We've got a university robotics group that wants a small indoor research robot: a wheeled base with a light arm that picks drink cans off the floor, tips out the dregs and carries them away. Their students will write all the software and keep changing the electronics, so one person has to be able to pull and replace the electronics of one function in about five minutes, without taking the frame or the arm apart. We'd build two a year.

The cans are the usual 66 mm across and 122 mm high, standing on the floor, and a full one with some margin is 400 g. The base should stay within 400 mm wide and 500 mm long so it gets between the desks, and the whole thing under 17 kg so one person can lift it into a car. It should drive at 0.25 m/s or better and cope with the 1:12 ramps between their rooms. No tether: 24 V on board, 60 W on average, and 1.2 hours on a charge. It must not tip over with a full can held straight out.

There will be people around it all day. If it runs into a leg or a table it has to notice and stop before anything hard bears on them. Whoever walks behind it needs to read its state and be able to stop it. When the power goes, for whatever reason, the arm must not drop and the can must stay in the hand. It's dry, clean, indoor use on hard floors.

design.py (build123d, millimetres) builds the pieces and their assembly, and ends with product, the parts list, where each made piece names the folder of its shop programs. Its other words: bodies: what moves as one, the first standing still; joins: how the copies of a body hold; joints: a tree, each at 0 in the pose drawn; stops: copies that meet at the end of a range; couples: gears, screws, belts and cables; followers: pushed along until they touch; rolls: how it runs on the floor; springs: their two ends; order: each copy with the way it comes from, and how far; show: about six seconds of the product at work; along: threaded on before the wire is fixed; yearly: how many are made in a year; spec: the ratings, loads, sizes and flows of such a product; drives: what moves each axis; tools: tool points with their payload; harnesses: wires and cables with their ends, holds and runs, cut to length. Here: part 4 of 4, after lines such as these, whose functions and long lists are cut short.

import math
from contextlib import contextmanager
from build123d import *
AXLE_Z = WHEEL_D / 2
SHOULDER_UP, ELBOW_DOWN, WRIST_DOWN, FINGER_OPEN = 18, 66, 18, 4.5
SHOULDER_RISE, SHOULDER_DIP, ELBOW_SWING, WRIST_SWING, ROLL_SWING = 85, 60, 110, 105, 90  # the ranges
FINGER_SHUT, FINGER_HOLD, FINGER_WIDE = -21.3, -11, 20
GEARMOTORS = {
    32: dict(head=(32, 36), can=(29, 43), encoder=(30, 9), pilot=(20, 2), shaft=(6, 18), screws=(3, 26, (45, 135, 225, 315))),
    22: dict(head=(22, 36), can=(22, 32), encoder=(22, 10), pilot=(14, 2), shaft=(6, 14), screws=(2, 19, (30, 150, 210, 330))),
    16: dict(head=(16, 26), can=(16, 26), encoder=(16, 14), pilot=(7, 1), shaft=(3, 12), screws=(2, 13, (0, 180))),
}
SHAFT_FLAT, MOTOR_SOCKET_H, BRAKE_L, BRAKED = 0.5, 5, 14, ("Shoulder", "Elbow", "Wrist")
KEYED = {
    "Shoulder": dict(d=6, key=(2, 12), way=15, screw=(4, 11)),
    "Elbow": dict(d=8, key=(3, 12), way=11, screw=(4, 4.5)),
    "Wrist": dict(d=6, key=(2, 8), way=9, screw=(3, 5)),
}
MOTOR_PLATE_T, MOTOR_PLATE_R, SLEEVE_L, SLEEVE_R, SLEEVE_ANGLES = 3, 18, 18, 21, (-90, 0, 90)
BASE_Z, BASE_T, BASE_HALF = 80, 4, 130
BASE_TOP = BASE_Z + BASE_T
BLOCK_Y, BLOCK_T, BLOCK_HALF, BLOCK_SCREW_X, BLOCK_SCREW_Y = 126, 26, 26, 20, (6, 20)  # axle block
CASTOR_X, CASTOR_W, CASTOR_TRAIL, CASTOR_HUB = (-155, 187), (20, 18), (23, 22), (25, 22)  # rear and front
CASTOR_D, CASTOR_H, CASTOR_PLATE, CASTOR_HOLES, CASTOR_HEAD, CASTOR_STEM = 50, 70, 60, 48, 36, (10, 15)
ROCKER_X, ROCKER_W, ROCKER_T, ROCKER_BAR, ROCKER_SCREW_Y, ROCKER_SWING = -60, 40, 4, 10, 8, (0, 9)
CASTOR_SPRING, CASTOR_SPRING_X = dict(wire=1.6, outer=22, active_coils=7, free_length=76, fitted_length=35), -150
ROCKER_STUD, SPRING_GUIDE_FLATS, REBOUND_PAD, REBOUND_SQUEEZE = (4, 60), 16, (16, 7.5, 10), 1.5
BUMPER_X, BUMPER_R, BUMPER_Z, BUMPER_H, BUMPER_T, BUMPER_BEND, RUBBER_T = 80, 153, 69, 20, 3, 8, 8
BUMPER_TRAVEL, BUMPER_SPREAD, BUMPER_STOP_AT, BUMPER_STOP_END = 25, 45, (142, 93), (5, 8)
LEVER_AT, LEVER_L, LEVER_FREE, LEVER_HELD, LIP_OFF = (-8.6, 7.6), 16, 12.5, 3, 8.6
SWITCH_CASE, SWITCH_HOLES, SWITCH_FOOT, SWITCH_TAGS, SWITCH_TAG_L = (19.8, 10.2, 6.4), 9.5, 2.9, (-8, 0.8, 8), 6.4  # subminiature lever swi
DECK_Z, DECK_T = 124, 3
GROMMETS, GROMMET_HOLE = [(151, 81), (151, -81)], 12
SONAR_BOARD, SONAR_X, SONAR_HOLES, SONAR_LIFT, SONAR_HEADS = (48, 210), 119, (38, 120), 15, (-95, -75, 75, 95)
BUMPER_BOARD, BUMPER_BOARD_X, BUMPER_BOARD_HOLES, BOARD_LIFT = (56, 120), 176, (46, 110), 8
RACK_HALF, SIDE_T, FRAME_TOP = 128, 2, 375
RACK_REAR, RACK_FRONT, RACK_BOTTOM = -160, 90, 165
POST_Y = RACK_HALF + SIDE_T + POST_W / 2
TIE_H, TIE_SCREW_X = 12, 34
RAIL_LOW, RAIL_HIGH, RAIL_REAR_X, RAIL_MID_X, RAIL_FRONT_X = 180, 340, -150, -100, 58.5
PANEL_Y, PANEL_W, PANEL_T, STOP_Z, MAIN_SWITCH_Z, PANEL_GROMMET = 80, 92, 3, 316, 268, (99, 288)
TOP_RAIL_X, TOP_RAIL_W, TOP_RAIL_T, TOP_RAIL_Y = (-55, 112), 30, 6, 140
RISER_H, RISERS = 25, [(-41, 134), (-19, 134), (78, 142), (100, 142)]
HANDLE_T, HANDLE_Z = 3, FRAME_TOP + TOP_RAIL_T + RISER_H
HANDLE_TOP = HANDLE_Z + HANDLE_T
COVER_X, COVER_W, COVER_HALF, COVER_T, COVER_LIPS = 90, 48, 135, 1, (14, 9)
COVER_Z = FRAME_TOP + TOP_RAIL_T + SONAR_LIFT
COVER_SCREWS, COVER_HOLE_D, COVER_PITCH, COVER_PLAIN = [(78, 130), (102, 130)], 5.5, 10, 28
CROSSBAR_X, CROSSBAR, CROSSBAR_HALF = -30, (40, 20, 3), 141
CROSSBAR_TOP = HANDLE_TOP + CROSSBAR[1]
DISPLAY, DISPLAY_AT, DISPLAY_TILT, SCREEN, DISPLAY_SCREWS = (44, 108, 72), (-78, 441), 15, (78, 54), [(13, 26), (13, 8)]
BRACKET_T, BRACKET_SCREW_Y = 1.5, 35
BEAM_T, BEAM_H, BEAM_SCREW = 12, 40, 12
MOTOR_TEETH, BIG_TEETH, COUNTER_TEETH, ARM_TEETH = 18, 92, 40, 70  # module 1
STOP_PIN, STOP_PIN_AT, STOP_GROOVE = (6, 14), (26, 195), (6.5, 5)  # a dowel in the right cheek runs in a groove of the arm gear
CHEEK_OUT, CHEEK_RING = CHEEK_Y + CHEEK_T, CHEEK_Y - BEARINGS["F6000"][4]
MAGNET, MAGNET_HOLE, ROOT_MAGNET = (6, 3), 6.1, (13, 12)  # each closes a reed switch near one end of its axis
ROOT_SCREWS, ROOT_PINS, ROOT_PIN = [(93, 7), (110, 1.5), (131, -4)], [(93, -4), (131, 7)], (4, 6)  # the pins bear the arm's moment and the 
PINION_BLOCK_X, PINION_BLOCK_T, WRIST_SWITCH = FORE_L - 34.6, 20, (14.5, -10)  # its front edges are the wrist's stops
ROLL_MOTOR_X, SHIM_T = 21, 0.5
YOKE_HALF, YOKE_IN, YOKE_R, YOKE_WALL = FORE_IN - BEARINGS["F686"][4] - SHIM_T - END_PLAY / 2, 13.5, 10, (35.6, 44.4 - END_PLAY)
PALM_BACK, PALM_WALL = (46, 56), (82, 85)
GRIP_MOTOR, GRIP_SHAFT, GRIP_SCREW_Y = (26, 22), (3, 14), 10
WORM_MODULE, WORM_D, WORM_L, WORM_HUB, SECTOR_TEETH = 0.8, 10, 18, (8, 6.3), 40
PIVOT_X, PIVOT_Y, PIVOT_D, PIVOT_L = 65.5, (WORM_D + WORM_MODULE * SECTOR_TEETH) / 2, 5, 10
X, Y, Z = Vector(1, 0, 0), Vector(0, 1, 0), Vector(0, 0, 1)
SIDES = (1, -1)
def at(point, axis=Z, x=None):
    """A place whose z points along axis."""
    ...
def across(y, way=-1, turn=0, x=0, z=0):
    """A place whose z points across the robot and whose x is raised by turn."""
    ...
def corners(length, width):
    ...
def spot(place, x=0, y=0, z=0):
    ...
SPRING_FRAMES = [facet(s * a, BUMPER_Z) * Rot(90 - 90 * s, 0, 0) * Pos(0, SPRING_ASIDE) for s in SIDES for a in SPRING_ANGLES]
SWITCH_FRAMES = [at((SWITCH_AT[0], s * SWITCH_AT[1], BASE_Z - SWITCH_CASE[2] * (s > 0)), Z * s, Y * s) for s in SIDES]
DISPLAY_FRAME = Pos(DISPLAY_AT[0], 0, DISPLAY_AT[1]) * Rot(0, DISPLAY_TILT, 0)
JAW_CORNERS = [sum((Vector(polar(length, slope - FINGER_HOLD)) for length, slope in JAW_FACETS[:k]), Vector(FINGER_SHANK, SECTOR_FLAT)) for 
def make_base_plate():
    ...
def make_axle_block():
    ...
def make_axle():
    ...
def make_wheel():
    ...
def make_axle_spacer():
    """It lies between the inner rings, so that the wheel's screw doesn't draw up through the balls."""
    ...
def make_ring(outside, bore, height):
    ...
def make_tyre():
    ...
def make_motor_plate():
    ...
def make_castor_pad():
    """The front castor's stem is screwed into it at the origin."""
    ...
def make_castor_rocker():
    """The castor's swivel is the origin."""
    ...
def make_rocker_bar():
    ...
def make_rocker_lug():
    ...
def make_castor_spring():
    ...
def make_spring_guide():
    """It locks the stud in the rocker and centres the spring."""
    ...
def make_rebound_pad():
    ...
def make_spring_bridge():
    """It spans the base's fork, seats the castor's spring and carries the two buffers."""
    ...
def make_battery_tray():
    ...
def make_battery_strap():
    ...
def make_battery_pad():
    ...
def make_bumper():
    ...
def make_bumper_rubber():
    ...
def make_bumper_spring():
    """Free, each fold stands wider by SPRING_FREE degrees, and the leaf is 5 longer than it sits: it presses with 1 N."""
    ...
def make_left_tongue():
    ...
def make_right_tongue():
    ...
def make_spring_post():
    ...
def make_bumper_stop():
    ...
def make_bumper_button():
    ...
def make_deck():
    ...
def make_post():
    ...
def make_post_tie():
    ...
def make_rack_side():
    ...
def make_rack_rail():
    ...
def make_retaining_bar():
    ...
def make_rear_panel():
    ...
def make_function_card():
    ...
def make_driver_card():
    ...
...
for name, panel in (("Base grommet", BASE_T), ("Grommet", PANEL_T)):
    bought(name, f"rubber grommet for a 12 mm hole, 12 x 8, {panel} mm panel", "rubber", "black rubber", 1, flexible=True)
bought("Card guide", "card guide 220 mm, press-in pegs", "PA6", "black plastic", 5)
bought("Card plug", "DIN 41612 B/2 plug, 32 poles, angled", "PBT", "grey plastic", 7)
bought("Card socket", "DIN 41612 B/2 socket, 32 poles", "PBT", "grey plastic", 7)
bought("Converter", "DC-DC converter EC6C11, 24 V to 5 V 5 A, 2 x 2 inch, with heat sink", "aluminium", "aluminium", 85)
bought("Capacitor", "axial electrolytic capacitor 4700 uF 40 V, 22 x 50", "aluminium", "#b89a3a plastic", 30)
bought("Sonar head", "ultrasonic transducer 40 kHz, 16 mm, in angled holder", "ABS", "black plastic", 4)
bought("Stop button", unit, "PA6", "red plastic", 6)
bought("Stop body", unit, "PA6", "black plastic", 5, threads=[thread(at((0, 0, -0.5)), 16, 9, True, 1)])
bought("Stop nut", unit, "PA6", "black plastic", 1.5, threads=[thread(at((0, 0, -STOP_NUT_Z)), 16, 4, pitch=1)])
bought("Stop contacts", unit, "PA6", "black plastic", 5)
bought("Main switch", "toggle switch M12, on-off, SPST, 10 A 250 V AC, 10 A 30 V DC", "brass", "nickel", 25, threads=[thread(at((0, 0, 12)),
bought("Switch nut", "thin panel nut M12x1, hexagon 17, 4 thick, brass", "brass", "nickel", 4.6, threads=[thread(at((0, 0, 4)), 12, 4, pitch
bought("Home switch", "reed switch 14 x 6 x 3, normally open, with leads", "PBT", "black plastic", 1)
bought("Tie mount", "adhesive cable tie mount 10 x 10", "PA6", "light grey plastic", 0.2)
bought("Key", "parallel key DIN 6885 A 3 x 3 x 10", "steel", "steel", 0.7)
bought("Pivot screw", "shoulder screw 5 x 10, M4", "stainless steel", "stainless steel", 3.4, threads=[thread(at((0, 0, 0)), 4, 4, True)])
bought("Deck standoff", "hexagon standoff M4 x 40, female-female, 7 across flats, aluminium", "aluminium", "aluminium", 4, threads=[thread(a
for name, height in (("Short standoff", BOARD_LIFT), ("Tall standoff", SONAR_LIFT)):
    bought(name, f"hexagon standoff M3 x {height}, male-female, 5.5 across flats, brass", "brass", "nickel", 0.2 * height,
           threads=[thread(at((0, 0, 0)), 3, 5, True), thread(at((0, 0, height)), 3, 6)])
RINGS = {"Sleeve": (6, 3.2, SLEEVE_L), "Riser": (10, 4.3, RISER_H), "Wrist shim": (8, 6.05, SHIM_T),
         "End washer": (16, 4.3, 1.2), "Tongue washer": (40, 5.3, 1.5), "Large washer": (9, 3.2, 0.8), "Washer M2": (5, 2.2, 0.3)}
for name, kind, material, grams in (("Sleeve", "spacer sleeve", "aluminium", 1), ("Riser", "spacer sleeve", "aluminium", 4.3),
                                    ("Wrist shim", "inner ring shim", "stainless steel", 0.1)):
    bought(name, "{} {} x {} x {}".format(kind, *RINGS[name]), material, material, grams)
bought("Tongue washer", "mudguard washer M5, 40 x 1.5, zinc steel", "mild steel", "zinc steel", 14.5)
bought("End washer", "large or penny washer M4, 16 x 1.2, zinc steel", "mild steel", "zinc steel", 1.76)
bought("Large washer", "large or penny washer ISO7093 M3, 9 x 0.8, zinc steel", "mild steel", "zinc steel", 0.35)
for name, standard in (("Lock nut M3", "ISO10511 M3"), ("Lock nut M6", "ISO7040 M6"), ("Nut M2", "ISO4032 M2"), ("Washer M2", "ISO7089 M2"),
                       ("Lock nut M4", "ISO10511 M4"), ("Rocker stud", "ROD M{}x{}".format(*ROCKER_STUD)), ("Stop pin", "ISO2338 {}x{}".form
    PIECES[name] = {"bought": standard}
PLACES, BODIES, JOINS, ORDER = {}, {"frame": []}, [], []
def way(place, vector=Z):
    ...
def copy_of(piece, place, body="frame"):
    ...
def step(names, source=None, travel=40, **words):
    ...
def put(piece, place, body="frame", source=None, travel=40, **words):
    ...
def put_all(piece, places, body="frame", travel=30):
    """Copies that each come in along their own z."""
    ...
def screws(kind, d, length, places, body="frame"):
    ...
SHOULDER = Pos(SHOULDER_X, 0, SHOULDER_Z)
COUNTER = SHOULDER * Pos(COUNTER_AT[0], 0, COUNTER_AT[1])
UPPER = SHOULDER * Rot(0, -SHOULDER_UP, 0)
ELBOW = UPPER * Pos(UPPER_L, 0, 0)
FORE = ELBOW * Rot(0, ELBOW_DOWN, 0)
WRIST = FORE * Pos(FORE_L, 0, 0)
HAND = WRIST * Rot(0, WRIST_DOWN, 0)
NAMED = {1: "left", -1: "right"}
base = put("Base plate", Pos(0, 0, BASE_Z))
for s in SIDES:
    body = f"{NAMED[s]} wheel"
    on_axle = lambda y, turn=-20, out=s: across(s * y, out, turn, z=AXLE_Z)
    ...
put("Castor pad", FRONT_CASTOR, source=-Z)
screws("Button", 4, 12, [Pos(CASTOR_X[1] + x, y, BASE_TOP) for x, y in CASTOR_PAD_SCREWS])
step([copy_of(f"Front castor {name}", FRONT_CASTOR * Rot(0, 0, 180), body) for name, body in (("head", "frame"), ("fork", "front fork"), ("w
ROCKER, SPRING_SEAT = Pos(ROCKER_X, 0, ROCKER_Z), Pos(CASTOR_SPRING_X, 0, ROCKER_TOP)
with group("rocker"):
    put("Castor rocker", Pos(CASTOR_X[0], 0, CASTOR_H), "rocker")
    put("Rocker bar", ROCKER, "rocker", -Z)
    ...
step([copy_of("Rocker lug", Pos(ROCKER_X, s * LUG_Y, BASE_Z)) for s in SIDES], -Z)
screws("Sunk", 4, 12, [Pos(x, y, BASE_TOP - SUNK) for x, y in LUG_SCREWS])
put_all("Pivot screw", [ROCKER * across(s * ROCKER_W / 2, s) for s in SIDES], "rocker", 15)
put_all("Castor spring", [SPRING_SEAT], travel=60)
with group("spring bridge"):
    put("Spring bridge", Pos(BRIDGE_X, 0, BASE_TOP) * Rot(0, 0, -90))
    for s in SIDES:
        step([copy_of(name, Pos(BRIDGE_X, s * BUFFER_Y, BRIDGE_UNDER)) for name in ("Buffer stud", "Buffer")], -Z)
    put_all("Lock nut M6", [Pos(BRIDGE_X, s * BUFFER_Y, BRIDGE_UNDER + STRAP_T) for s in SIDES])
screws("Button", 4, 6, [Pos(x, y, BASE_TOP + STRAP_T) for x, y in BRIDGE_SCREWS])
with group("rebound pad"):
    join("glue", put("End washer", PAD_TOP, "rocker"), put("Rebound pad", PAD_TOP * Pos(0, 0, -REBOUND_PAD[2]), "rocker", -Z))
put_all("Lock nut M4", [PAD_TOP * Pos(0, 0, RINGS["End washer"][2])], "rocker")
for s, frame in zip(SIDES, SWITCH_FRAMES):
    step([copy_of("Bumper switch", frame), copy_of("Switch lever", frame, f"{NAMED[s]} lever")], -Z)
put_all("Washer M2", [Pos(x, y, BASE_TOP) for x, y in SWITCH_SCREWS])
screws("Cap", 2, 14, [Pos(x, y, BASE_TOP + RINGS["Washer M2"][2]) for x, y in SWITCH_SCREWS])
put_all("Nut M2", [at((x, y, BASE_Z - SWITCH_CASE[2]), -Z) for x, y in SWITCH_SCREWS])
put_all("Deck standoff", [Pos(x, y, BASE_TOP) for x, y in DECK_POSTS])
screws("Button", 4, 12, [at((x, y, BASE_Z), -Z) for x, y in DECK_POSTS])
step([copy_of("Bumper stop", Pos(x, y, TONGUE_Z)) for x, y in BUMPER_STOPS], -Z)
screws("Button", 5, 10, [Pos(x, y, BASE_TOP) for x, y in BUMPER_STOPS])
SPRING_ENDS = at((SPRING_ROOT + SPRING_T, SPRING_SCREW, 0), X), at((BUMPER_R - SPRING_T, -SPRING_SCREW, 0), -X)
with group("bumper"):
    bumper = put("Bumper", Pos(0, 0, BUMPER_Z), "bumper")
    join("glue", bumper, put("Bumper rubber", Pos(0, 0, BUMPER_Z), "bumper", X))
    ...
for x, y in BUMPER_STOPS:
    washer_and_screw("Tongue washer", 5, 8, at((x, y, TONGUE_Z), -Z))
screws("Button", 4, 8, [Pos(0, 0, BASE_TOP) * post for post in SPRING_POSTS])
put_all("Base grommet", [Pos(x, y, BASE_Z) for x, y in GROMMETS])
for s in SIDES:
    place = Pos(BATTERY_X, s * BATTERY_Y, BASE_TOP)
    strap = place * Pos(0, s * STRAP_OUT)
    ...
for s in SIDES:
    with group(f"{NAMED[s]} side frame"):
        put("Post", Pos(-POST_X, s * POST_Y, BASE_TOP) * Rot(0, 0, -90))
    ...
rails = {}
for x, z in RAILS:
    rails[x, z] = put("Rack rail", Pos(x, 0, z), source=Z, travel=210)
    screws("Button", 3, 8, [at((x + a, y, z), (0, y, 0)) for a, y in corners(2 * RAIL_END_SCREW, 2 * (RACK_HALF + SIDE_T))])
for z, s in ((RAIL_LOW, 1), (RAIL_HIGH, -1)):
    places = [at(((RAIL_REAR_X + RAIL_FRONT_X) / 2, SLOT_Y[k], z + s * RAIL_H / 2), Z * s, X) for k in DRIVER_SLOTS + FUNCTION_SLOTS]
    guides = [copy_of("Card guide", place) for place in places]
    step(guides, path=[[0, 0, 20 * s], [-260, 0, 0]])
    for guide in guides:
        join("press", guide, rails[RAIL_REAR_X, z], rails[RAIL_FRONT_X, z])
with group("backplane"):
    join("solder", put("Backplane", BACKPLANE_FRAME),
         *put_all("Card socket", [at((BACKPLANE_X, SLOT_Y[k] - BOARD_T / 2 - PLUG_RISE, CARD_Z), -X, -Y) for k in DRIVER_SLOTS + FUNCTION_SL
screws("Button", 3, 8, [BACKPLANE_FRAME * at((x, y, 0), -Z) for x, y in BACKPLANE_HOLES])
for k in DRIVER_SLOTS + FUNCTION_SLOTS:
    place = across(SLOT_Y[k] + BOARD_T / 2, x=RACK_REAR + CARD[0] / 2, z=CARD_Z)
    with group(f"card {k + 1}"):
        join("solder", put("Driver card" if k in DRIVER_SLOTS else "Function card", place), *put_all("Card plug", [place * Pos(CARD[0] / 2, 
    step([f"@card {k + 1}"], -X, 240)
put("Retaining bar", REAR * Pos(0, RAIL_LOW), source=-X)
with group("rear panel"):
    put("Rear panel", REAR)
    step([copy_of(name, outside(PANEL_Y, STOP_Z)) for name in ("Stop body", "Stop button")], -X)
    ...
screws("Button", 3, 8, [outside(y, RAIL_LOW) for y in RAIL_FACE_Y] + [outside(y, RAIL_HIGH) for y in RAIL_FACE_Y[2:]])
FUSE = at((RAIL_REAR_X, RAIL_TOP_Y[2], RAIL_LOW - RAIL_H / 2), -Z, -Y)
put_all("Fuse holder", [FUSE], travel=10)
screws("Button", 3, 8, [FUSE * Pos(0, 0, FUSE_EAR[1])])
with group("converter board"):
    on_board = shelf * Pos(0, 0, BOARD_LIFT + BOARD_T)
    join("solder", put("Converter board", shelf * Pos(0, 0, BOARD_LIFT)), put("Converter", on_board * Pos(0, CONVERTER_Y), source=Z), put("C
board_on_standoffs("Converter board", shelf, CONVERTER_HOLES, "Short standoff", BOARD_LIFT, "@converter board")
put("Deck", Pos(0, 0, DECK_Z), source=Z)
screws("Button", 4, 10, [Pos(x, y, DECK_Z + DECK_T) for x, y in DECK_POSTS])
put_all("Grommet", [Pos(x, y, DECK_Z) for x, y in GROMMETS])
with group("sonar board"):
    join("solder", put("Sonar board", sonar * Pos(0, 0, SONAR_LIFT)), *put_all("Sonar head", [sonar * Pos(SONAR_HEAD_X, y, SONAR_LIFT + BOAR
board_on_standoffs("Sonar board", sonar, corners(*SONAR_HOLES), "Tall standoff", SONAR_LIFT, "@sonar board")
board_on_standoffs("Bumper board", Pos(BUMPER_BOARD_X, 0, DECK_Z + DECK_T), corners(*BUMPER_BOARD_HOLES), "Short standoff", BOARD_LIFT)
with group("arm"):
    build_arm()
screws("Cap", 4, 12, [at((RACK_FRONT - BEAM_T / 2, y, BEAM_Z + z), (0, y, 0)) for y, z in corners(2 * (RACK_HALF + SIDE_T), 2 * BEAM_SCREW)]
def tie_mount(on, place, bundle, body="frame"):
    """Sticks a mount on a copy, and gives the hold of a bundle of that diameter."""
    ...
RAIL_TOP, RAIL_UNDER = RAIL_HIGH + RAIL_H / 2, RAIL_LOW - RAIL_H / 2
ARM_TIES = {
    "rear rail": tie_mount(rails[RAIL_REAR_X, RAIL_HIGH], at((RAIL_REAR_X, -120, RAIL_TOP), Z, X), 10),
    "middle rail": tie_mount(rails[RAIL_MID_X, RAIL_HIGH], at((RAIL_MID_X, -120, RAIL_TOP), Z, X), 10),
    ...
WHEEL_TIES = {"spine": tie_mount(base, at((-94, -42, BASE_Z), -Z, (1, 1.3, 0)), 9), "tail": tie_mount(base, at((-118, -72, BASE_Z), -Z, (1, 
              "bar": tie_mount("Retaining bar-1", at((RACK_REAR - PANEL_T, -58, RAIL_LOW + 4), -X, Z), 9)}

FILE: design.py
BATTERY_TIES = {NAMED[s]: tie_mount(rails[RAIL_REAR_X, RAIL_LOW], at((RAIL_REAR_X, y, RAIL_UNDER), -Z, Y), 2.6) for s, y in zip(SIDES, (8, -35))}
SUPPLY_TIES = {"rail": tie_mount(rails[RAIL_REAR_X, RAIL_HIGH], at((RAIL_REAR_X, 88, RAIL_TOP), Z, Y), 5.7),
               "panel": tie_mount("Rear panel-1", at((RACK_REAR - PANEL_T, 48, 315), -X, Z), 5.7)}

# ---------------------------------------------------------------- top frame
lying = lambda s, z, t: Pos(0, 0, z + t / 2) * Rot(90 - 90 * s, 0, 0) * Pos(0, 0, -t / 2)  # the right one is the left one turned over
for s in SIDES:
    put("Top rail", lying(s, FRAME_TOP, TOP_RAIL_T), source=Z)
    screws("Button", 4, 16, [Pos(a * TIE_SCREW_X, s * POST_Y, FRAME_TOP + TOP_RAIL_T) for a in SIDES])
put_all("Tall standoff", [Pos(x, s * y, FRAME_TOP + TOP_RAIL_T) for x, y in COVER_SCREWS for s in SIDES])
put("Front cover", Pos(COVER_X, 0, COVER_Z), source=Z)
screws("Button", 3, 6, [Pos(x, s * y, COVER_Z + COVER_T) for x, y in COVER_SCREWS for s in SIDES])
for s in SIDES:
    put_all("Riser", [Pos(x, s * y, FRAME_TOP + TOP_RAIL_T) for x, y in RISERS])
    put("Handle", lying(s, HANDLE_Z, HANDLE_T), source=Z)
    screws("Button", 4, 35, [Pos(x, s * y, HANDLE_TOP) for x, y in RISERS[2:]])
put("Crossbar", Pos(CROSSBAR_X, 0, CROSSBAR_TOP - CROSSBAR[1] / 2), source=Z)
screws("Cap", 4, 35, [Pos(x, s * y, HANDLE_TOP + CROSSBAR[2]) for x, y in RISERS[:2] for s in SIDES])
CROSSBAR_TIE = tie_mount("Crossbar-1", at((CROSSBAR_X, 8, HANDLE_TOP), -Z, (1, -1, 0)), 6)
put("Display bracket", Pos(CROSSBAR_X, 0, CROSSBAR_TOP), source=Z)
screws("Button", 3, 6, [Pos(CROSSBAR_X + x, y, CROSSBAR_TOP + BRACKET_T) for x, y in corners(CROSSBAR[0] / 2, 2 * BRACKET_SCREW_Y)])
step([copy_of("Display", DISPLAY_FRAME), copy_of("Screen", DISPLAY_FRAME)], way(DISPLAY_FRAME), 90)
screws("Button", 3, 6, [DISPLAY_FRAME * across(s * (DISPLAY[1] / 2 + BRACKET_T), s, x=x, z=z) for s in SIDES for x, z in DISPLAY_SCREWS])


# ================================================================ wiring
# Rails: BAT, 24 V from two 12 V 5 Ah blocks in series; FUSED behind the 7.5 A fuse beside them; +24V behind the main switch;
# VM, 24 V 4 A for motors and brakes; +5V from the converter, fused 1.1 A. The charger plugs into the relay board, behind a diode and the fuse.
# On the converter board a transistor lies between +24V and GUARDED, which feeds the big capacitor and the converter. It charges them with 2 A,
# and a comparator shuts it under 21 V, which drops RUN and VM as well. The master reads GUARDED (LEVEL), warns at 23 V and parks the arm at 22 V.
# The stop button and the master's RUN line hold in a relay and a transistor that lie in series in VM: the relay closes first, without current.
# When they drop, the brakes in the shoulder, elbow and wrist motors close and a resistor brakes the other motors.
# Each brake also has a transistor on its driver card and a line from the master (FREE), which opens it only while that joint's loop follows:
# the arm stands on its brakes, without current, while the robot drives.
# The master reads the button (STOP) and VM, waits for a new start, and drops RUN when a card stops answering.
# Driver cards 1 to 4 drive shoulder and elbow, wrist and roll, grip, and the two wheels; each motor's encoder, home switch and brake share its plug.
# Each channel's current limit is trimmed to its motor. The gripper finds its zero by closing, at its rated current.
# Function card 1 is the master and feeds the display, 2 closes the wheels' loops and reads the bumper, 3 closes the arm's loops.
def plug(board, ref, **words):
    return {"board": board, "ref": ref, "keyed": "labelled", **words}


def terminal(on, by, place, **words):
    return {"on": on, "by": by, "at": list(spot(place)), "out": list(way(place)), "row": list(way(place, X)), **words}


def place_of(name):
    piece, count = name.rsplit("-", 1)
    return PLACES[piece][int(count) - 1]


def motor_plug(name):
    axis = name.split()[0]
    size = MOTORS[axis][0]
    return terminal(name, f"JST {'XH' if size == 32 else 'ZH'} {8 if axis in BRAKED else 6}", place_of(name) * motor_socket(size), keyed="labelled")


def tie_round(on, place, point, along):
    return {"tie": on, "at": list(spot(place, *point)), "along": list(way(place, along))}


def led(place, *points):
    return [list(spot(place, *p)) for p in points]


def motor_cores(channel, amps):
    """Pin, net, colour and current for a motor and its encoder on one channel of a driver card."""
    return enumerate([(f"MP{channel}", "red", amps), (f"MN{channel}", "black", amps), ("+5V", "brown", 0.02), ("GND", "blue", 0.02),
                      (f"A{channel}", "grey", 0.01), (f"B{channel}", "white", 0.01)], 1)


def motor_cable(axis, channel):
    """The motors on the frame have jacketed cables."""
    cores = [[net, str(k), str(k), colour, amps] for k, (net, colour, amps) in motor_cores(channel, 1)]
    if axis.title() in BRAKED:
        cores += [[f"BRAKE{channel}", "9", "7", "yellow", 0.1], [f"SINK{channel}", "10", "8", "green", 0.1]]
    return {"kind": f"{len(cores)}x0.14 cable", "d": {6: 4.5, 8: 4.9}[len(cores)], "from": f"{axis} driver", "to": f"{axis} motor", "cores": cores}


def motor_wires(axis, channel, amps):
    """Those beyond a joint have fine loose wires."""
    cores = [(k, k, *core) for k, core in motor_cores(channel, amps)]
    if axis.title() in BRAKED:
        cores += [(9, 7, f"BRAKE{channel}", "yellow", 0.1), (10, 8, f"SINK{channel}", "green", 0.1)]
    return [[net, f"{axis} driver.{k}", f"{axis} motor.{n}", f"{FINE} {colour}", current] for k, n, net, colour, current in cores]


def home_wires(axis, channel):
    return [[net, f"{axis} driver.{6 + k}", f"{axis} home.{k}", f"{FINE} grey", 0.01] for k, net in enumerate((f"HOME{channel}", "GND"), 1)]


def supply_wires(logic, last, amps):
    """24 V has a plug of seven poles, which doesn't enter the shrouded six-pole sockets of 5 V."""
    return [[net, f"from.{k}", f"to.{k}", kind, current] for k, net, kind, current in
            ((1, "GND", "AWG18 black", 4.5), (2, "STOP", "AWG22 orange", 0.01), (3, "RUN", "AWG22 white", 0.01), (4, "VM", "AWG18 red", 4), (last, logic, "AWG18 yellow", amps))]


def straight_wires(*nets):
    return [[net, f"from.{k}", f"to.{k}", f"AWG26 {colour}", 0.05] for k, (net, colour) in enumerate(zip(nets, ("red", "black", "white", "grey", "green", "blue")), 1)]


SWITCH_LEADS = at((sum(SWITCH_TAGS[:2]) / 2, -SWITCH_FOOT - SWITCH_TAG_L, SWITCH_CASE[2] / 2), -Y, X)
FINE, FIXED = "AWG28 silicone", Location()
HARNESSES = [
    {"name": "Battery link", "after": "Battery-2",
     "ends": {"minus": terminal("Battery-1", "spade 4.8", place_of("Battery-1") * battery_tab(-1)), "plus": terminal("Battery-2", "spade 4.8", place_of("Battery-2") * battery_tab(1))},
     "runs": [["minus", 85, [-138, 0, 159], "plus"]],
     "wires": [["MID", "minus.1", "plus.1", "AWG18 yellow", 4.5]]},
    {"name": "Fuse lead", "after": "Fuse holder-1",
     "ends": {"plus": terminal("Battery-1", "spade 4.8", place_of("Battery-1") * battery_tab(1)), "fuse": terminal("Fuse holder-1", "lead", FUSE * FUSE_LEADS[0])},
     "runs": [["plus", 65, [-149, 96, 152], "fuse"]],
     "wires": [["BAT", "plus.1", "fuse.1", "AWG18 red", 4.5]]},
    {"name": "Battery",
     "ends": {"fuse": terminal("Fuse holder-1", "lead", FUSE * FUSE_LEADS[1]), "minus": terminal("Battery-2", "spade 4.8", place_of("Battery-2") * battery_tab(-1)),
              "relay": plug("Relay board-1", "J1")},
     "holds": {**BATTERY_TIES, "fork": {"at": [-175, 36, 166], "along": [-1, 1, 0]}},
     "runs": [["minus", 75, "right", 45, "left", 44, "fork", 88, [-203, 72, 182], "relay"], ["fuse", 36, "fork"]],
     "wires": [["FUSED", "fuse.1", "relay.1", "AWG18 red", 4.5], ["GND", "minus.1", "relay.2", "AWG18 black", 4.5]]},
    {"name": "Panel", "after": "Relay board-1",
     "ends": {"switch": terminal("Main switch-1", "spade 6.3", place_of("Main switch-1") * at((sum(MAIN_SWITCH_TABS) / 2, 0, -28), -Z, X), pitch=MAIN_SWITCH_TABS[1] - MAIN_SWITCH_TABS[0]),
              "stop": terminal("Stop contacts-1", "solder", place_of("Stop contacts-1") * at((STOP_TAGS[0] / 2, 0, -34), -Z, Y), pitch=STOP_TAGS[1]),
              "switch plug": plug("Relay board-1", "J2", fitted_in_place=True), "stop plug": plug("Relay board-1", "J3", fitted_in_place=True)},
     "holds": {"inside": {"at": [-135, *PANEL_GROMMET], "along": [-1, 0, 0]}, "outside": {"at": [-176, *PANEL_GROMMET], "along": [-1, 0, 0]}},
     "runs": [["switch", 70, [-100, 88, 277], "inside", 43, "outside", 92, [-205, 108, 250], "switch plug"], ["stop", 62, [-114, 88, 302], "inside"], ["outside", 65, [-196, 92, 262], "stop plug"]],
     "wires": [["FUSED", "switch plug.1", "switch.1", "AWG18 red", 4.5], ["+24V", "switch plug.3", "switch.2", "AWG18 yellow", 4.5],
               ["STOP_IN", "stop plug.1", "stop.1", "AWG26 orange", 0.05], ["COIL", "stop plug.2", "stop.2", "AWG26 orange", 0.05]]},
    {"name": "Supply", "after": SUPPLY_TIES["panel"]["tie"],
     "ends": {"from": plug("Relay board-1", "J4"), "to": plug("Converter board-1", "J1")}, "holds": SUPPLY_TIES,
     "runs": [["from", 130, [-203, 50, 230], [-180, 48, 275], "panel", 65, [-164, 54, 347], "rail", 115, [-135, 106, 366], [-100, 90, 388], "to"]],
     "wires": supply_wires("+24V", 7, 0.5)},
    {"name": "Rack supply", "after": CROSSBAR_TIE["tie"], "holds": {"crossbar": CROSSBAR_TIE},
     "ends": {"from": plug("Converter board-1", "J2"), "to": plug("Backplane-1", "J8")},
     "runs": [["from", 75, "crossbar", 145, [12, -56, 376], "to"]],
     "wires": [*supply_wires("+5V", 5, 0.8), ["LEVEL", "from.6", "to.6", "AWG22 grey", 0.01]]},
    {"name": "Wheels", "after": SUPPLY_TIES["panel"]["tie"],
     "ends": {"left motor": motor_plug("Wheel motor-1"), "right motor": motor_plug("Wheel motor-2"),
              "left driver": plug("Driver card-4", "J2"), "right driver": plug("Driver card-4", "J3")}, "holds": WHEEL_TIES,
     "runs": [["left motor", 114, [-52, 6, 51], [-72, -24, 53], "spine", 39, "tail", 145, [-158, -82, 95], "bar", 130, [-192, -46, 255], "left driver"],
              ["right motor", 85, [-55, -36, 54], "spine"], ["bar", 72, [-180, -56, 220], "right driver"]],
     "cables": [motor_cable("left", 1), motor_cable("right", 2)]},
    {"name": "Arm", "after": SUPPLY_TIES["panel"]["tie"],
     "ends": {**{f"{axis} driver": plug(f"Driver card-{k // 2 + 1}", f"J{k % 2 + 2}") for k, axis in enumerate(("shoulder", "elbow", "wrist", "roll", "grip"))},
              **{f"{axis} motor": motor_plug(f"{axis.title()} motor-1") for axis in ("shoulder", "elbow", "wrist", "roll")},
              "grip motor": terminal("Grip motor-1", "JST ZH 6", place_of("Grip motor-1") * GRIP_SOCKET),
              **{f"{axis} home": terminal(f"Home switch-{k}", "lead", place_of(f"Home switch-{k}") * HOME_LEAD, pitch=1.5) for k, axis in enumerate(("shoulder", "elbow", "roll", "wrist"), 1)}},
     "holds": {**ARM_TIES, "fan": {"at": [-188, -108, 315], "along": [0, 0, 1]},
               **{name: tie_round("Shoulder beam-1", FIXED, (RACK_FRONT - BEAM_T / 2, y, FRAME_TOP + r), Y) for name, y, r in (("right beam", -96, 5), ("middle beam", -16, 4.2), ("left beam", 96, 2.5))},
               "roll can": tie_round("Roll motor-1", HAND, (ROLL_MOTOR_X - 10.1, 56, 0), Y), "roll head": tie_round("Roll gearhead-1", HAND, (ROLL_MOTOR_X, 36, 9.7), Y)},
     "runs": [["shoulder driver", 55, "fan", 60, "rear rail", 51, "middle rail", 116, "rack side", 90, [66, -117, 376.5], "right beam", 82, "middle beam", 114, "left beam", 75, [102, 128, 366], "elbow motor"],
              ["elbow driver", 105, [-192, -116, 262], "fan"], ["wrist driver", 55, "fan"], ["roll driver", 100, [-192, -98, 262], "fan"], ["grip driver", 60, "fan"],
              ["right beam", 150, [99, -69, 375], [113, -88, 354], [100, -126, 362], "shoulder motor"], ["middle beam", 84, [98, 18, 381], [112, 35, 368], "shoulder home"],
              ["middle beam", 118, [94, 20, 373], [118, 32, 343], "cheek", 160, *led(UPPER, (55, 36, -30)), "link root", 81, "left middle", 81, "left link", 165, *led(ELBOW, (0, 42, 0)),
               "left forearm", 51, "wrist", 91, *led(WRIST, (-12, 36, 0)), "roll can", 50, *led(HAND, (8, 78, 20)), "roll motor"],
              ["roll can", 60, *led(HAND, (13, 69, 12)), "roll head", 150, *led(HAND, (32, 6, 32), (72, 0, 50), (102, 0, 38)), "grip motor"],
              ["roll head", 34, *led(HAND, (30, 26, 12)), "roll home"],
              ["link root", 115, *led(UPPER, (141, 22, -16), (146, 0, -24), (151, -22, -16)), "right root", 112, "right link", 190, *led(ELBOW, (0, -52, 0)), "right forearm",
               100, *led(FORE, (84, -26, 20), (62, -10, 40)), "wrist motor"],
              ["right link", 62, *led(ELBOW, (-52, -21, 19)), "elbow home"], ["right forearm", 108, *led(FORE, (125, -29, 8), (155, -34, 13)), "wrist home"]],
     "cables": [motor_cable("shoulder", 1), motor_cable("elbow", 2)],
     "wires": [*motor_wires("wrist", 1, 0.35), *motor_wires("roll", 2, 0.15), *motor_wires("grip", 1, 0.1),
               *home_wires("shoulder", 1), *home_wires("elbow", 2), *home_wires("wrist", 1), *home_wires("roll", 2)]},
    {"name": "Sonar", "after": "Bumper board-1",
     "ends": {"from": plug("Backplane-1", "J9"), "to": plug("Sonar board-1", "J1")},
     "runs": [["from", 80, [116, 37, 186], "to"]],
     "wires": straight_wires("+5V", "GND", "SCL", "SDA", "BUMP_L", "BUMP_R")},
    {"name": "Bumper", "after": "Bumper board-1",
     "ends": {"from": plug("Sonar board-1", "J2"), "to": plug("Bumper board-1", "J1")},
     "runs": [["from", 55, [143.5, -33, 167], "to"]],
     "wires": straight_wires("+5V", "GND", "BUMP_L", "BUMP_R")},
    *[{"name": f"{NAMED[s].title()} bumper switch", "after": "Bumper board-1",
       "ends": {"from": plug("Bumper board-1", f"J{k + 1}", fitted_in_place=True),
                "to": terminal(f"Bumper switch-{k}", "solder", place_of(f"Bumper switch-{k}") * SWITCH_LEADS, pitch=SWITCH_TAGS[1] - SWITCH_TAGS[0])},
       "runs": [["from", 135, [164, s * 61, 153], [157, s * 70, 141], *[[*GROMMETS[k - 1], z] for z in (DECK_Z + 6, DECK_Z - 4, BASE_TOP + 4, BASE_Z - 2)], "to"]],
       "wires": straight_wires(f"SWITCH_{NAMED[s][0].upper()}", "GND")} for k, s in enumerate(SIDES, 1)],
    {"name": "Display",
     "ends": {"master": plug("Function card-1", "J2", exit=[0, -1, 0]),
              "display": terminal("Display-1", "IDC 26", DISPLAY_FRAME * DISPLAY_SOCKET, exit=list(way(DISPLAY_FRAME, -X)))},
     "runs": [{"via": ["master", 278, [-162.5, -28, 235], [-172, -28, 235], [-172, 0, 235], [-168, 0, 350], [-126, 0, 409], "display"], "dressed": True}],
     "cables": [{"kind": "ribbon 26-way", "from": "master", "to": "display", "amps": 0.3}]},
]


def copies(name, piece):
    return [place * piece for place in PLACES[name]]


if __name__ == "__main__":
    assembly = Compound(children=[
        *copies("Battery strap", make_battery_strap()),  # Battery strap
        *copies("Bumper", make_bumper()),  # Bumper
        *copies("Deck", make_deck()),  # Deck

        *copies("Rack side", make_rack_side()),  # Rack side
        *copies("Retaining bar", make_retaining_bar()),  # Retaining bar
        *copies("Rear panel", make_rear_panel()),  # Rear panel
        *copies("Spring bridge", make_spring_bridge()),  # Spring bridge
        *copies("Left tongue", make_left_tongue()),  # Left tongue
        *copies("Right tongue", make_right_tongue()),  # Right tongue
        *copies("Front cover", make_front_cover()),  # Front cover
        *copies("Display bracket", make_display_bracket()),  # Display bracket
        *copies("Upper link", make_upper_link()),  # Upper link
        *copies("Finger", make_finger()),  # Finger
        *copies("Battery tray", make_battery_tray()),  # Battery tray
        *copies("Base plate", make_base_plate()),  # Base plate
        *copies("Axle block", make_axle_block()),  # Axle block
        *copies("Wheel", make_wheel()),  # Wheel
        *copies("Motor plate", make_motor_plate()),  # Motor plate
        *copies("Spring post", make_spring_post()),  # Spring post
        *copies("Post tie", make_post_tie()),  # Post tie
        *copies("Rack rail", make_rack_rail()),  # Rack rail
        *copies("Top rail", make_top_rail()),  # Top rail
        *copies("Axle spacer", make_axle_spacer()),  # Axle spacer
        *copies("Castor rocker", make_castor_rocker()),  # Castor rocker
        *copies("Rocker bar", make_rocker_bar()),  # Rocker bar
        *copies("Rocker lug", make_rocker_lug()),  # Rocker lug
        *copies("Castor spring", make_castor_spring()),  # Castor spring
        *copies("Spring guide", make_spring_guide()),  # Spring guide
        *copies("Rebound pad", make_rebound_pad()),  # Rebound pad
        *copies("Pinion block", make_pinion_block()),  # Pinion block
        *copies("Pinion shaft", make_pinion_shaft()),  # Pinion shaft
        *copies("Elbow bush", make_elbow_bush()),  # Elbow bush
        *copies("Shoulder beam", make_shoulder_beam()),  # Shoulder beam
        *copies("Shoulder cheek", make_shoulder_cheek()),  # Shoulder cheek
        *copies("Shaft spacer", make_shaft_spacer()),  # Shaft spacer
        *copies("Arm root", make_arm_root()),  # Arm root
        *copies("Elbow cheek", make_elbow_cheek()),  # Elbow cheek
        *copies("Link stay", make_link_stay()),  # Link stay
        *copies("Forearm stay", make_forearm_stay()),  # Forearm stay
        *copies("Forearm plate", make_forearm_plate()),  # Forearm plate
        *copies("Motor block", make_motor_block()),  # Motor block
        *copies("Wrist yoke", make_wrist_yoke()),  # Wrist yoke
        *copies("Handle", make_handle()),  # Handle
        *copies("Castor pad", make_castor_pad()),  # Castor pad
        *copies("Bumper stop", make_bumper_stop()),  # Bumper stop
        *copies("Belt clamp", make_belt_clamp()),  # Belt clamp
        *copies("Belt plate", make_belt_plate()),  # Belt plate
        *copies("Palm", make_palm()),  # Palm
        *copies("Post", make_post()),  # Post
        *copies("Crossbar", make_crossbar()),  # Crossbar
        *copies("Axle", make_axle()),  # Axle
        *copies("Countershaft", make_countershaft()),  # Countershaft
        *copies("Shoulder shaft", make_shoulder_shaft()),  # Shoulder shaft
        *copies("Elbow shaft", make_elbow_shaft()),  # Elbow shaft
        *copies("Wrist shaft", make_wrist_shaft()),  # Wrist shaft
        *copies("Roll shaft", make_roll_shaft()),  # Roll shaft
        *copies("Motor pinion", make_motor_pinion()),  # Motor pinion
        *copies("Counter pinion", make_counter_pinion()),  # Counter pinion
        *copies("Arm gear", make_arm_gear()),  # Arm gear
        *copies("Big gear", make_big_gear()),  # Big gear
        *copies("Left sector", make_left_sector()),  # Left sector
        *copies("Right sector", make_right_sector()),  # Right sector
        *copies("Bumper spring", make_bumper_spring()),  # Bumper spring
        *copies("Bumper rubber", make_bumper_rubber()),  # Bumper rubber
        *copies("Battery pad", make_battery_pad()),  # Battery pad
        *copies("Tyre", make_tyre()),  # Tyre
        *copies("Finger pad", make_finger_pad()),  # Finger pad
        *copies("Bumper button", make_bumper_button()),  # Bumper button
        *copies("Function card", make_function_card()),  # Function card
        *copies("Driver card", make_driver_card()),  # Driver card
        *copies("Backplane", make_backplane()),  # Backplane
        *copies("Converter board", make_converter_board()),  # Converter board
        *copies("Sonar board", make_sonar_board()),  # Sonar board
        *copies("Relay board", make_relay_board()),  # Relay board
        *copies("Bumper board", make_bumper_board()),  # Bumper board
        *copies("Wheel gearhead", make_gearhead(32)),  # Wheel gearhead
        *copies("Wheel motor", make_motor(32)),  # Wheel motor
        *copies("Wheel motor shaft", make_motor_shaft(*GEARMOTORS[32]["shaft"])),  # Wheel motor shaft
        *copies("Shoulder gearhead", make_gearhead(32)),  # Shoulder gearhead
        *copies("Shoulder motor", make_motor(32, True)),  # Shoulder motor
        *copies("Shoulder motor shaft", make_keyed_shaft("Shoulder", 32)),  # Shoulder motor shaft
        *copies("Elbow gearhead", make_gearhead(32, KEYED["Elbow"]["d"])),  # Elbow gearhead
        *copies("Elbow motor", make_motor(32, True)),  # Elbow motor
        *copies("Elbow motor shaft", make_keyed_shaft("Elbow", 32)),  # Elbow motor shaft
        *copies("Wrist gearhead", make_gearhead(22)),  # Wrist gearhead
        *copies("Wrist motor", make_motor(22, True)),  # Wrist motor
        *copies("Wrist motor shaft", make_keyed_shaft("Wrist", 22)),  # Wrist motor shaft
        *copies("Roll gearhead", make_gearhead(16)),  # Roll gearhead
        *copies("Roll motor", make_motor(16)),  # Roll motor
        *copies("Roll motor shaft", make_motor_shaft(*GEARMOTORS[16]["shaft"])),  # Roll motor shaft
        *copies("Grip motor", make_grip_motor()),  # Grip motor
        *copies("Grip motor shaft", make_motor_shaft(*GRIP_SHAFT)),  # Grip motor shaft
        *copies("Outer ring F6000", make_outer_ring("F6000")),  # Outer ring F6000
        *copies("Inner ring F6000", make_inner_ring("F6000")),  # Inner ring F6000
        *copies("Outer ring F6800", make_outer_ring("F6800")),  # Outer ring F6800
        *copies("Inner ring F6800", make_inner_ring("F6800")),  # Inner ring F6800
        *copies("Outer ring F688", make_outer_ring("F688")),  # Outer ring F688
        *copies("Inner ring F688", make_inner_ring("F688")),  # Inner ring F688
        *copies("Outer ring F686", make_outer_ring("F686")),  # Outer ring F686
        *copies("Inner ring F686", make_inner_ring("F686")),  # Inner ring F686
        *copies("Castor plate", make_castor_plate()),  # Castor plate
        *copies("Castor fork", make_castor_fork()),  # Castor fork
        *copies("Castor wheel", make_castor_wheel()),  # Castor wheel
        *copies("Front castor head", make_front_castor_head()),  # Front castor head
        *copies("Front castor fork", make_front_castor_fork()),  # Front castor fork
        *copies("Front castor wheel", make_front_castor_wheel()),  # Front castor wheel
        *copies("Buffer", make_buffer()),  # Buffer
        *copies("Buffer stud", make_buffer_stud()),  # Buffer stud
        *copies("Rocker stud", make_threaded_rod(*ROCKER_STUD)),  # Rocker stud
        *copies("Display", make_display()),  # Display
        *copies("Screen", make_screen()),  # Screen
        *copies("Worm bush", make_worm_bush()),  # Worm bush
        *copies("Worm", make_worm()),  # Worm
        *copies("Mitre gear", make_mitre_gear(6)),  # Mitre gear
        *copies("Roll pinion", make_mitre_gear(3)),  # Roll pinion
        *copies("Shoulder pulley", make_pulley(10)),  # Shoulder pulley
        *copies("Elbow pulley", make_pulley(8)),  # Elbow pulley
        *copies("Belt", make_belt()),  # Belt
        *copies("Battery", make_battery()),  # Battery
        *copies("Bumper switch", make_bumper_switch()),  # Bumper switch
        *copies("Switch lever", make_switch_lever()),  # Switch lever
        *copies("Fuse holder", make_fuse_holder()),  # Fuse holder
        *copies("Base grommet", make_grommet(BASE_T)),  # Base grommet
        *copies("Grommet", make_grommet(PANEL_T)),  # Grommet
        *copies("Card guide", make_card_guide()),  # Card guide
        *copies("Card plug", make_card_plug()),  # Card plug
        *copies("Card socket", make_card_socket()),  # Card socket
        *copies("Converter", make_converter()),  # Converter
        *copies("Capacitor", make_capacitor()),  # Capacitor
        *copies("Sonar head", make_sonar_head()),  # Sonar head
        *copies("Stop button", make_stop_button()),  # Stop button
        *copies("Stop body", make_stop_body()),  # Stop body
        *copies("Stop nut", make_stop_nut()),  # Stop nut
        *copies("Stop contacts", make_stop_contacts()),  # Stop contacts
        *copies("Main switch", make_main_switch()),  # Main switch
        *copies("Switch nut", make_hexagon(17, 4, 12)),  # Switch nut
        *copies("Home switch", make_home_switch()),  # Home switch
        *copies("Tie mount", make_tie_mount()),  # Tie mount
        *copies("Key", make_key()),  # Key
        *copies("Pivot screw", make_pivot_screw()),  # Pivot screw
        *copies("Deck standoff", make_hexagon(7, DECK_Z - BASE_TOP, 4)),  # Deck standoff
        *copies("Short standoff", make_board_standoff(BOARD_LIFT)),  # Short standoff
        *copies("Tall standoff", make_board_standoff(SONAR_LIFT)),  # Tall standoff
        *copies("Sleeve", make_ring(*RINGS["Sleeve"])),  # Sleeve
        *copies("Riser", make_ring(*RINGS["Riser"])),  # Riser
        *copies("Wrist shim", make_ring(*RINGS["Wrist shim"])),  # Wrist shim
        *copies("Tongue washer", make_ring(*RINGS["Tongue washer"])),  # Tongue washer
        *copies("End washer", make_ring(*RINGS["End washer"])),  # End washer
        *copies("Large washer", make_ring(*RINGS["Large washer"])),  # Large washer
        *copies("Lock nut M3", make_lock_nut(3)),  # Lock nut M3
        *copies("Lock nut M4", make_lock_nut(4)),  # Lock nut M4
        *copies("Lock nut M6", make_lock_nut(6)),  # Lock nut M6
        *copies("Nut M2", make_hexagon(4, 1.6, 2)),  # Nut M2
        *copies("Washer M2", make_ring(*RINGS["Washer M2"])),  # Washer M2
        *copies("Magnet", make_magnet(*MAGNET)),  # Magnet
        *copies("Stop pin", make_dowel(*STOP_PIN)),  # Stop pin
        *copies("Button screw M4x10", make_button_screw(4, 10)),  # Button screw M4x10
        *copies("Cap screw M3x8", make_cap_screw(3, 8)),  # Cap screw M3x8
        *copies("Cap screw M3x25", make_cap_screw(3, 25)),  # Cap screw M3x25
        *copies("Set screw M4x4", make_set_screw(4, 4)),  # Set screw M4x4
        *copies("Sunk screw M4x12", make_sunk_screw(4, 12)),  # Sunk screw M4x12
        *copies("Button screw M5x8", make_button_screw(5, 8)),  # Button screw M5x8
        *copies("Button screw M5x10", make_button_screw(5, 10)),  # Button screw M5x10
        *copies("Cap screw M2x14", make_cap_screw(2, 14)),  # Cap screw M2x14
        *copies("Button screw M3x18", make_button_screw(3, 18)),  # Button screw M3x18
        *copies("Button screw M3x8", make_button_screw(3, 8)),  # Button screw M3x8
        *copies("Button screw M3x4", make_button_screw(3, 4)),  # Button screw M3x4
        *copies("Button screw M4x8", make_button_screw(4, 8)),  # Button screw M4x8
        *copies("Button screw M4x6", make_button_screw(4, 6)),  # Button screw M4x6
        *copies("Button screw M3x10", make_button_screw(3, 10)),  # Button screw M3x10
        *copies("Button screw M4x12", make_button_screw(4, 12)),  # Button screw M4x12
        *copies("Button screw M3x6", make_button_screw(3, 6)),  # Button screw M3x6
        *copies("Cap screw M2x8", make_cap_screw(2, 8)),  # Cap screw M2x8
        *copies("Cap screw M3x20", make_cap_screw(3, 20)),  # Cap screw M3x20
        *copies("Spring pin 3x18", make_spring_pin(3, 18)),  # Spring pin 3x18
        *copies("Button screw M4x16", make_button_screw(4, 16)),  # Button screw M4x16
        *copies("Button screw M3x12", make_button_screw(3, 12)),  # Button screw M3x12
        *copies("Cap screw M2x10", make_cap_screw(2, 10)),  # Cap screw M2x10
        *copies("Set screw M3x3", make_set_screw(3, 3)),  # Set screw M3x3
        *copies("Spring pin 2x14", make_spring_pin(2, 14)),  # Spring pin 2x14
        *copies("Spring pin 2x12", make_spring_pin(2, 12)),  # Spring pin 2x12
        *copies("Spring pin 2x18", make_spring_pin(2, 18)),  # Spring pin 2x18
        *copies("Spring pin 4x6", make_spring_pin(*ROOT_PIN)),  # Spring pin 4x6
        *copies("Spring pin 3x16", make_spring_pin(3, 16)),  # Spring pin 3x16
        *copies("Cap screw M2x6", make_cap_screw(2, 6)),  # Cap screw M2x6
        *copies("Cap screw M4x12", make_cap_screw(4, 12)),  # Cap screw M4x12
        *copies("Button screw M3x5", make_button_screw(3, 5)),  # Button screw M3x5
        *copies("Button screw M4x35", make_button_screw(4, 35)),  # Button screw M4x35
        *copies("Cap screw M3x16", make_cap_screw(3, 16)),  # Cap screw M3x16
        *copies("Button screw M6x16", make_button_screw(6, 16)),  # Button screw M6x16
        *copies("Cap screw M4x35", make_cap_screw(4, 35)),  # Cap screw M4x35
    ])


def hinge(name, on, moves, place, axis=Y, span=None):
    return {"name": name, "type": "hinge", "on": on, "moves": moves, "at": list(spot(place)), "axis": list(way(place, axis)), **({"range": span} if span else {})}


def pose(shoulder_up, elbow_down, wrist_down):
    """Joint values for angles that are counted from the level, straight arm."""
    return {"shoulder": SHOULDER_UP - shoulder_up, "elbow": elbow_down - ELBOW_DOWN, "wrist": wrist_down - WRIST_DOWN}


FINGER_RANGE = [FINGER_SHUT - FINGER_OPEN, FINGER_WIDE - FINGER_OPEN]
CAN_X = PIVOT_X + ((JAW_CORNERS[1] + JAW_CORNERS[2]) / 2).rotate(Axis.Z, FINGER_HOLD).X  # the middle of a can between the jaws

product = {
    "name": "Yamabico research robot with a can-collecting arm",
    "yearly": 2,
    "pieces": PIECES,
    "bodies": BODIES,
    "joins": JOINS,
    "joints": [
        *[hinge(f"{NAMED[s]} wheel", "frame", f"{NAMED[s]} wheel", Pos(0, s * (BLOCK_Y + BLOCK_T / 2), AXLE_Z)) for s in SIDES],
        hinge("rocker", "frame", "rocker", ROCKER, span=list(ROCKER_SWING)),
        *[hinge(f"{end} swivel", on, f"{end} fork", Pos(x, 0, CASTOR_H), Z) for end, on, x in zip(("rear", "front"), ("rocker", "frame"), CASTOR_X)],
        *[hinge(f"{end} castor", f"{end} fork", f"{end} castor", Pos(x - trail, 0, CASTOR_D / 2)) for end, x, trail in zip(("rear", "front"), CASTOR_X, CASTOR_TRAIL)],
        # the bumper also gives sideways and turns, as far as the tongues' windows allow; only its straight travel is listed
        {"name": "bumper", "type": "slide", "on": "frame", "moves": "bumper", "at": [BUMPER_STOP_AT[0], 0, BUMPER_Z], "axis": [-1, 0, 0], "range": [0, BUMPER_TRAVEL]},
        *[hinge(f"{NAMED[s]} lever", "frame", f"{NAMED[s]} lever", frame * Pos(*LEVER_AT, SWITCH_CASE[2] / 2), Z, [0, LEVER_FREE - LEVER_HELD]) for s, frame in zip(SIDES, SWITCH_FRAMES)],
        hinge("shoulder", "frame", "upper arm", SHOULDER, span=[SHOULDER_UP - SHOULDER_RISE, SHOULDER_UP + SHOULDER_DIP]),
        hinge("countershaft", "frame", "countershaft", COUNTER),
        hinge("shoulder pinion", "frame", "shoulder pinion", SHOULDER * Pos(0, -CHEEK_OUT - SLEEVE_L, 0)),
        hinge("elbow", "upper arm", "forearm", ELBOW, span=[-ELBOW_SWING - ELBOW_DOWN, ELBOW_SWING - ELBOW_DOWN]),
        hinge("elbow input", "upper arm", "elbow input", SHOULDER),
        hinge("wrist", "forearm", "yoke", WRIST, span=[-WRIST_SWING - WRIST_DOWN, WRIST_SWING - WRIST_DOWN]),
        hinge("wrist pinion", "forearm", "wrist pinion", FORE * Pos(PINION_BLOCK_X, 0, 0), X),
        hinge("wrist roll", "yoke", "hand", HAND * Pos(sum(YOKE_WALL) / 2, 0, 0), X, [-ROLL_SWING, ROLL_SWING]),
        hinge("roll pinion", "yoke", "roll pinion", HAND * Pos(ROLL_MOTOR_X, YOKE_HALF, 0)),
        hinge("grip", "hand", "left finger", HAND * Pos(PIVOT_X, PIVOT_Y, 0), Z, FINGER_RANGE),
        hinge("worm", "hand", "worm", HAND * Pos(PALM_WALL[1], 0, 0), X),
        hinge("right finger", "hand", "right finger", HAND * Pos(PIVOT_X, -PIVOT_Y, 0), -Z, FINGER_RANGE),
    ],
    "stops": [
        {"joint": "rocker", "at": ROCKER_SWING[0], "between": ["Rebound pad-1", "Spring bridge-1"]},
        {"joint": "rocker", "at": ROCKER_SWING[1], "between": ["Castor rocker-1", "Buffer-1"]},
        *[{"joint": "bumper", "at": end, "between": [f"{NAMED[s].title()} tongue-1", f"Bumper stop-{k}"]} for k, s in enumerate(SIDES, 1) for end in (0, BUMPER_TRAVEL)],
    ],

    "springs": [
        {"copy": "Castor spring-1", "from": ["frame", list(spot(SPRING_SEAT, z=CASTOR_SPRING["fitted_length"]))], "to": ["rocker", list(spot(SPRING_SEAT))]},
        *[{"copy": f"Bumper spring-{k}", "from": ["frame", list(spot(frame * SPRING_ENDS[0]))], "to": ["bumper", list(spot(frame * SPRING_ENDS[1]))]} for k, frame in enumerate(SPRING_FRAMES, 1)],
    ],
    "followers": [{"joint": f"{NAMED[s]} lever", "between": [f"Switch lever-{k}", f"{NAMED[s].title()} tongue-1"], "toward": 1} for k, s in enumerate(SIDES, 1)],
    "couples": [
        {"follows": "countershaft", "drive": "shoulder", "ratio": -ARM_TEETH / COUNTER_TEETH, "between": ["Counter pinion-1", "Arm gear-1"]},
        {"follows": "shoulder pinion", "drive": "countershaft", "ratio": -BIG_TEETH / MOTOR_TEETH, "between": ["Motor pinion-1", "Big gear-1"]},
        # the belt's two clamps travel 49 mm with it; they are drawn still on the upper arm, and the belt closed over the 5 mm between its ends
        {"follows": "elbow input", "drive": "elbow", "between": ["Shoulder pulley-1", "Elbow pulley-1"], "belt": "Belt-1"},
        {"follows": "wrist pinion", "drive": "wrist", "ratio": -1, "between": ["Mitre gear-3", "Mitre gear-2"]},
        {"follows": "roll pinion", "drive": "wrist roll", "ratio": -1, "between": ["Roll pinion-1", "Mitre gear-1"]},
        {"follows": "worm", "drive": "grip", "ratio": -SECTOR_TEETH, "between": ["Worm-1", "Left sector-1"]},
        {"follows": "right finger", "drive": "worm", "ratio": -1 / SECTOR_TEETH, "between": ["Right sector-1", "Worm-1"]},
    ],
    "drives": [
        *[{"joint": f"{NAMED[s]} wheel", "by": [f"Wheel gearhead-{k}", f"Wheel motor shaft-{k}"], "rated": 0.9, "peak": 2, "speed": 600} for k, s in enumerate(SIDES, 1)],
        {"joint": "shoulder", "by": ["Shoulder gearhead-1", "Shoulder motor shaft-1"], "rated": 12, "peak": 18, "speed": 30, "brake": True},
        {"joint": "elbow", "by": ["Elbow gearhead-1", "Elbow motor shaft-1"], "rated": 3.3, "peak": 5, "speed": 45, "brake": True, "with": "shoulder"},  # the belt sets the rating
        {"joint": "wrist", "by": ["Wrist gearhead-1", "Wrist motor shaft-1"], "rated": 1.15, "peak": 1.7, "speed": 60, "brake": True},
        {"joint": "wrist roll", "by": ["Roll gearhead-1", "Roll motor shaft-1"], "rated": 0.22, "peak": 0.35, "speed": 90},
        {"joint": "grip", "by": ["Grip motor-1", "Grip motor shaft-1"], "rated": 1.15, "peak": 2.3, "speed": 7},  # rated 7.5 N a jaw, and the worm holds it
    ],
    "tools": [{"on": "Palm-1", "at": list(spot(HAND, CAN_X)), "payload_kg": 0.4}],
    "rolls": {"along": [1, 0, 0], "wheels": [["left wheel", "Tyre-1"], ["right wheel", "Tyre-2"], ["front castor", "Front castor wheel-1"], ["rear castor", "Castor wheel-1"]]},
    "harnesses": HARNESSES,
    "order": ORDER,
    "show": [
        {"move": pose(-45, -32, -13), "seconds": 2.2},
        {"move": {"roll": 150}, "seconds": 0.8},
        {"move": {"grip": FINGER_HOLD - FINGER_OPEN}, "seconds": 2.5},
        {"move": pose(25, 45, -20), "seconds": 2.4},
        {"move": {"wrist roll": ROLL_SWING}, "seconds": 1},
        {"move": {"wrist roll": 0, "roll": 0}, "seconds": 1},
    ],
    "spec": {"grams": 14000, "volts": 24, "watts": 60, "run_hours": 1.2},
}
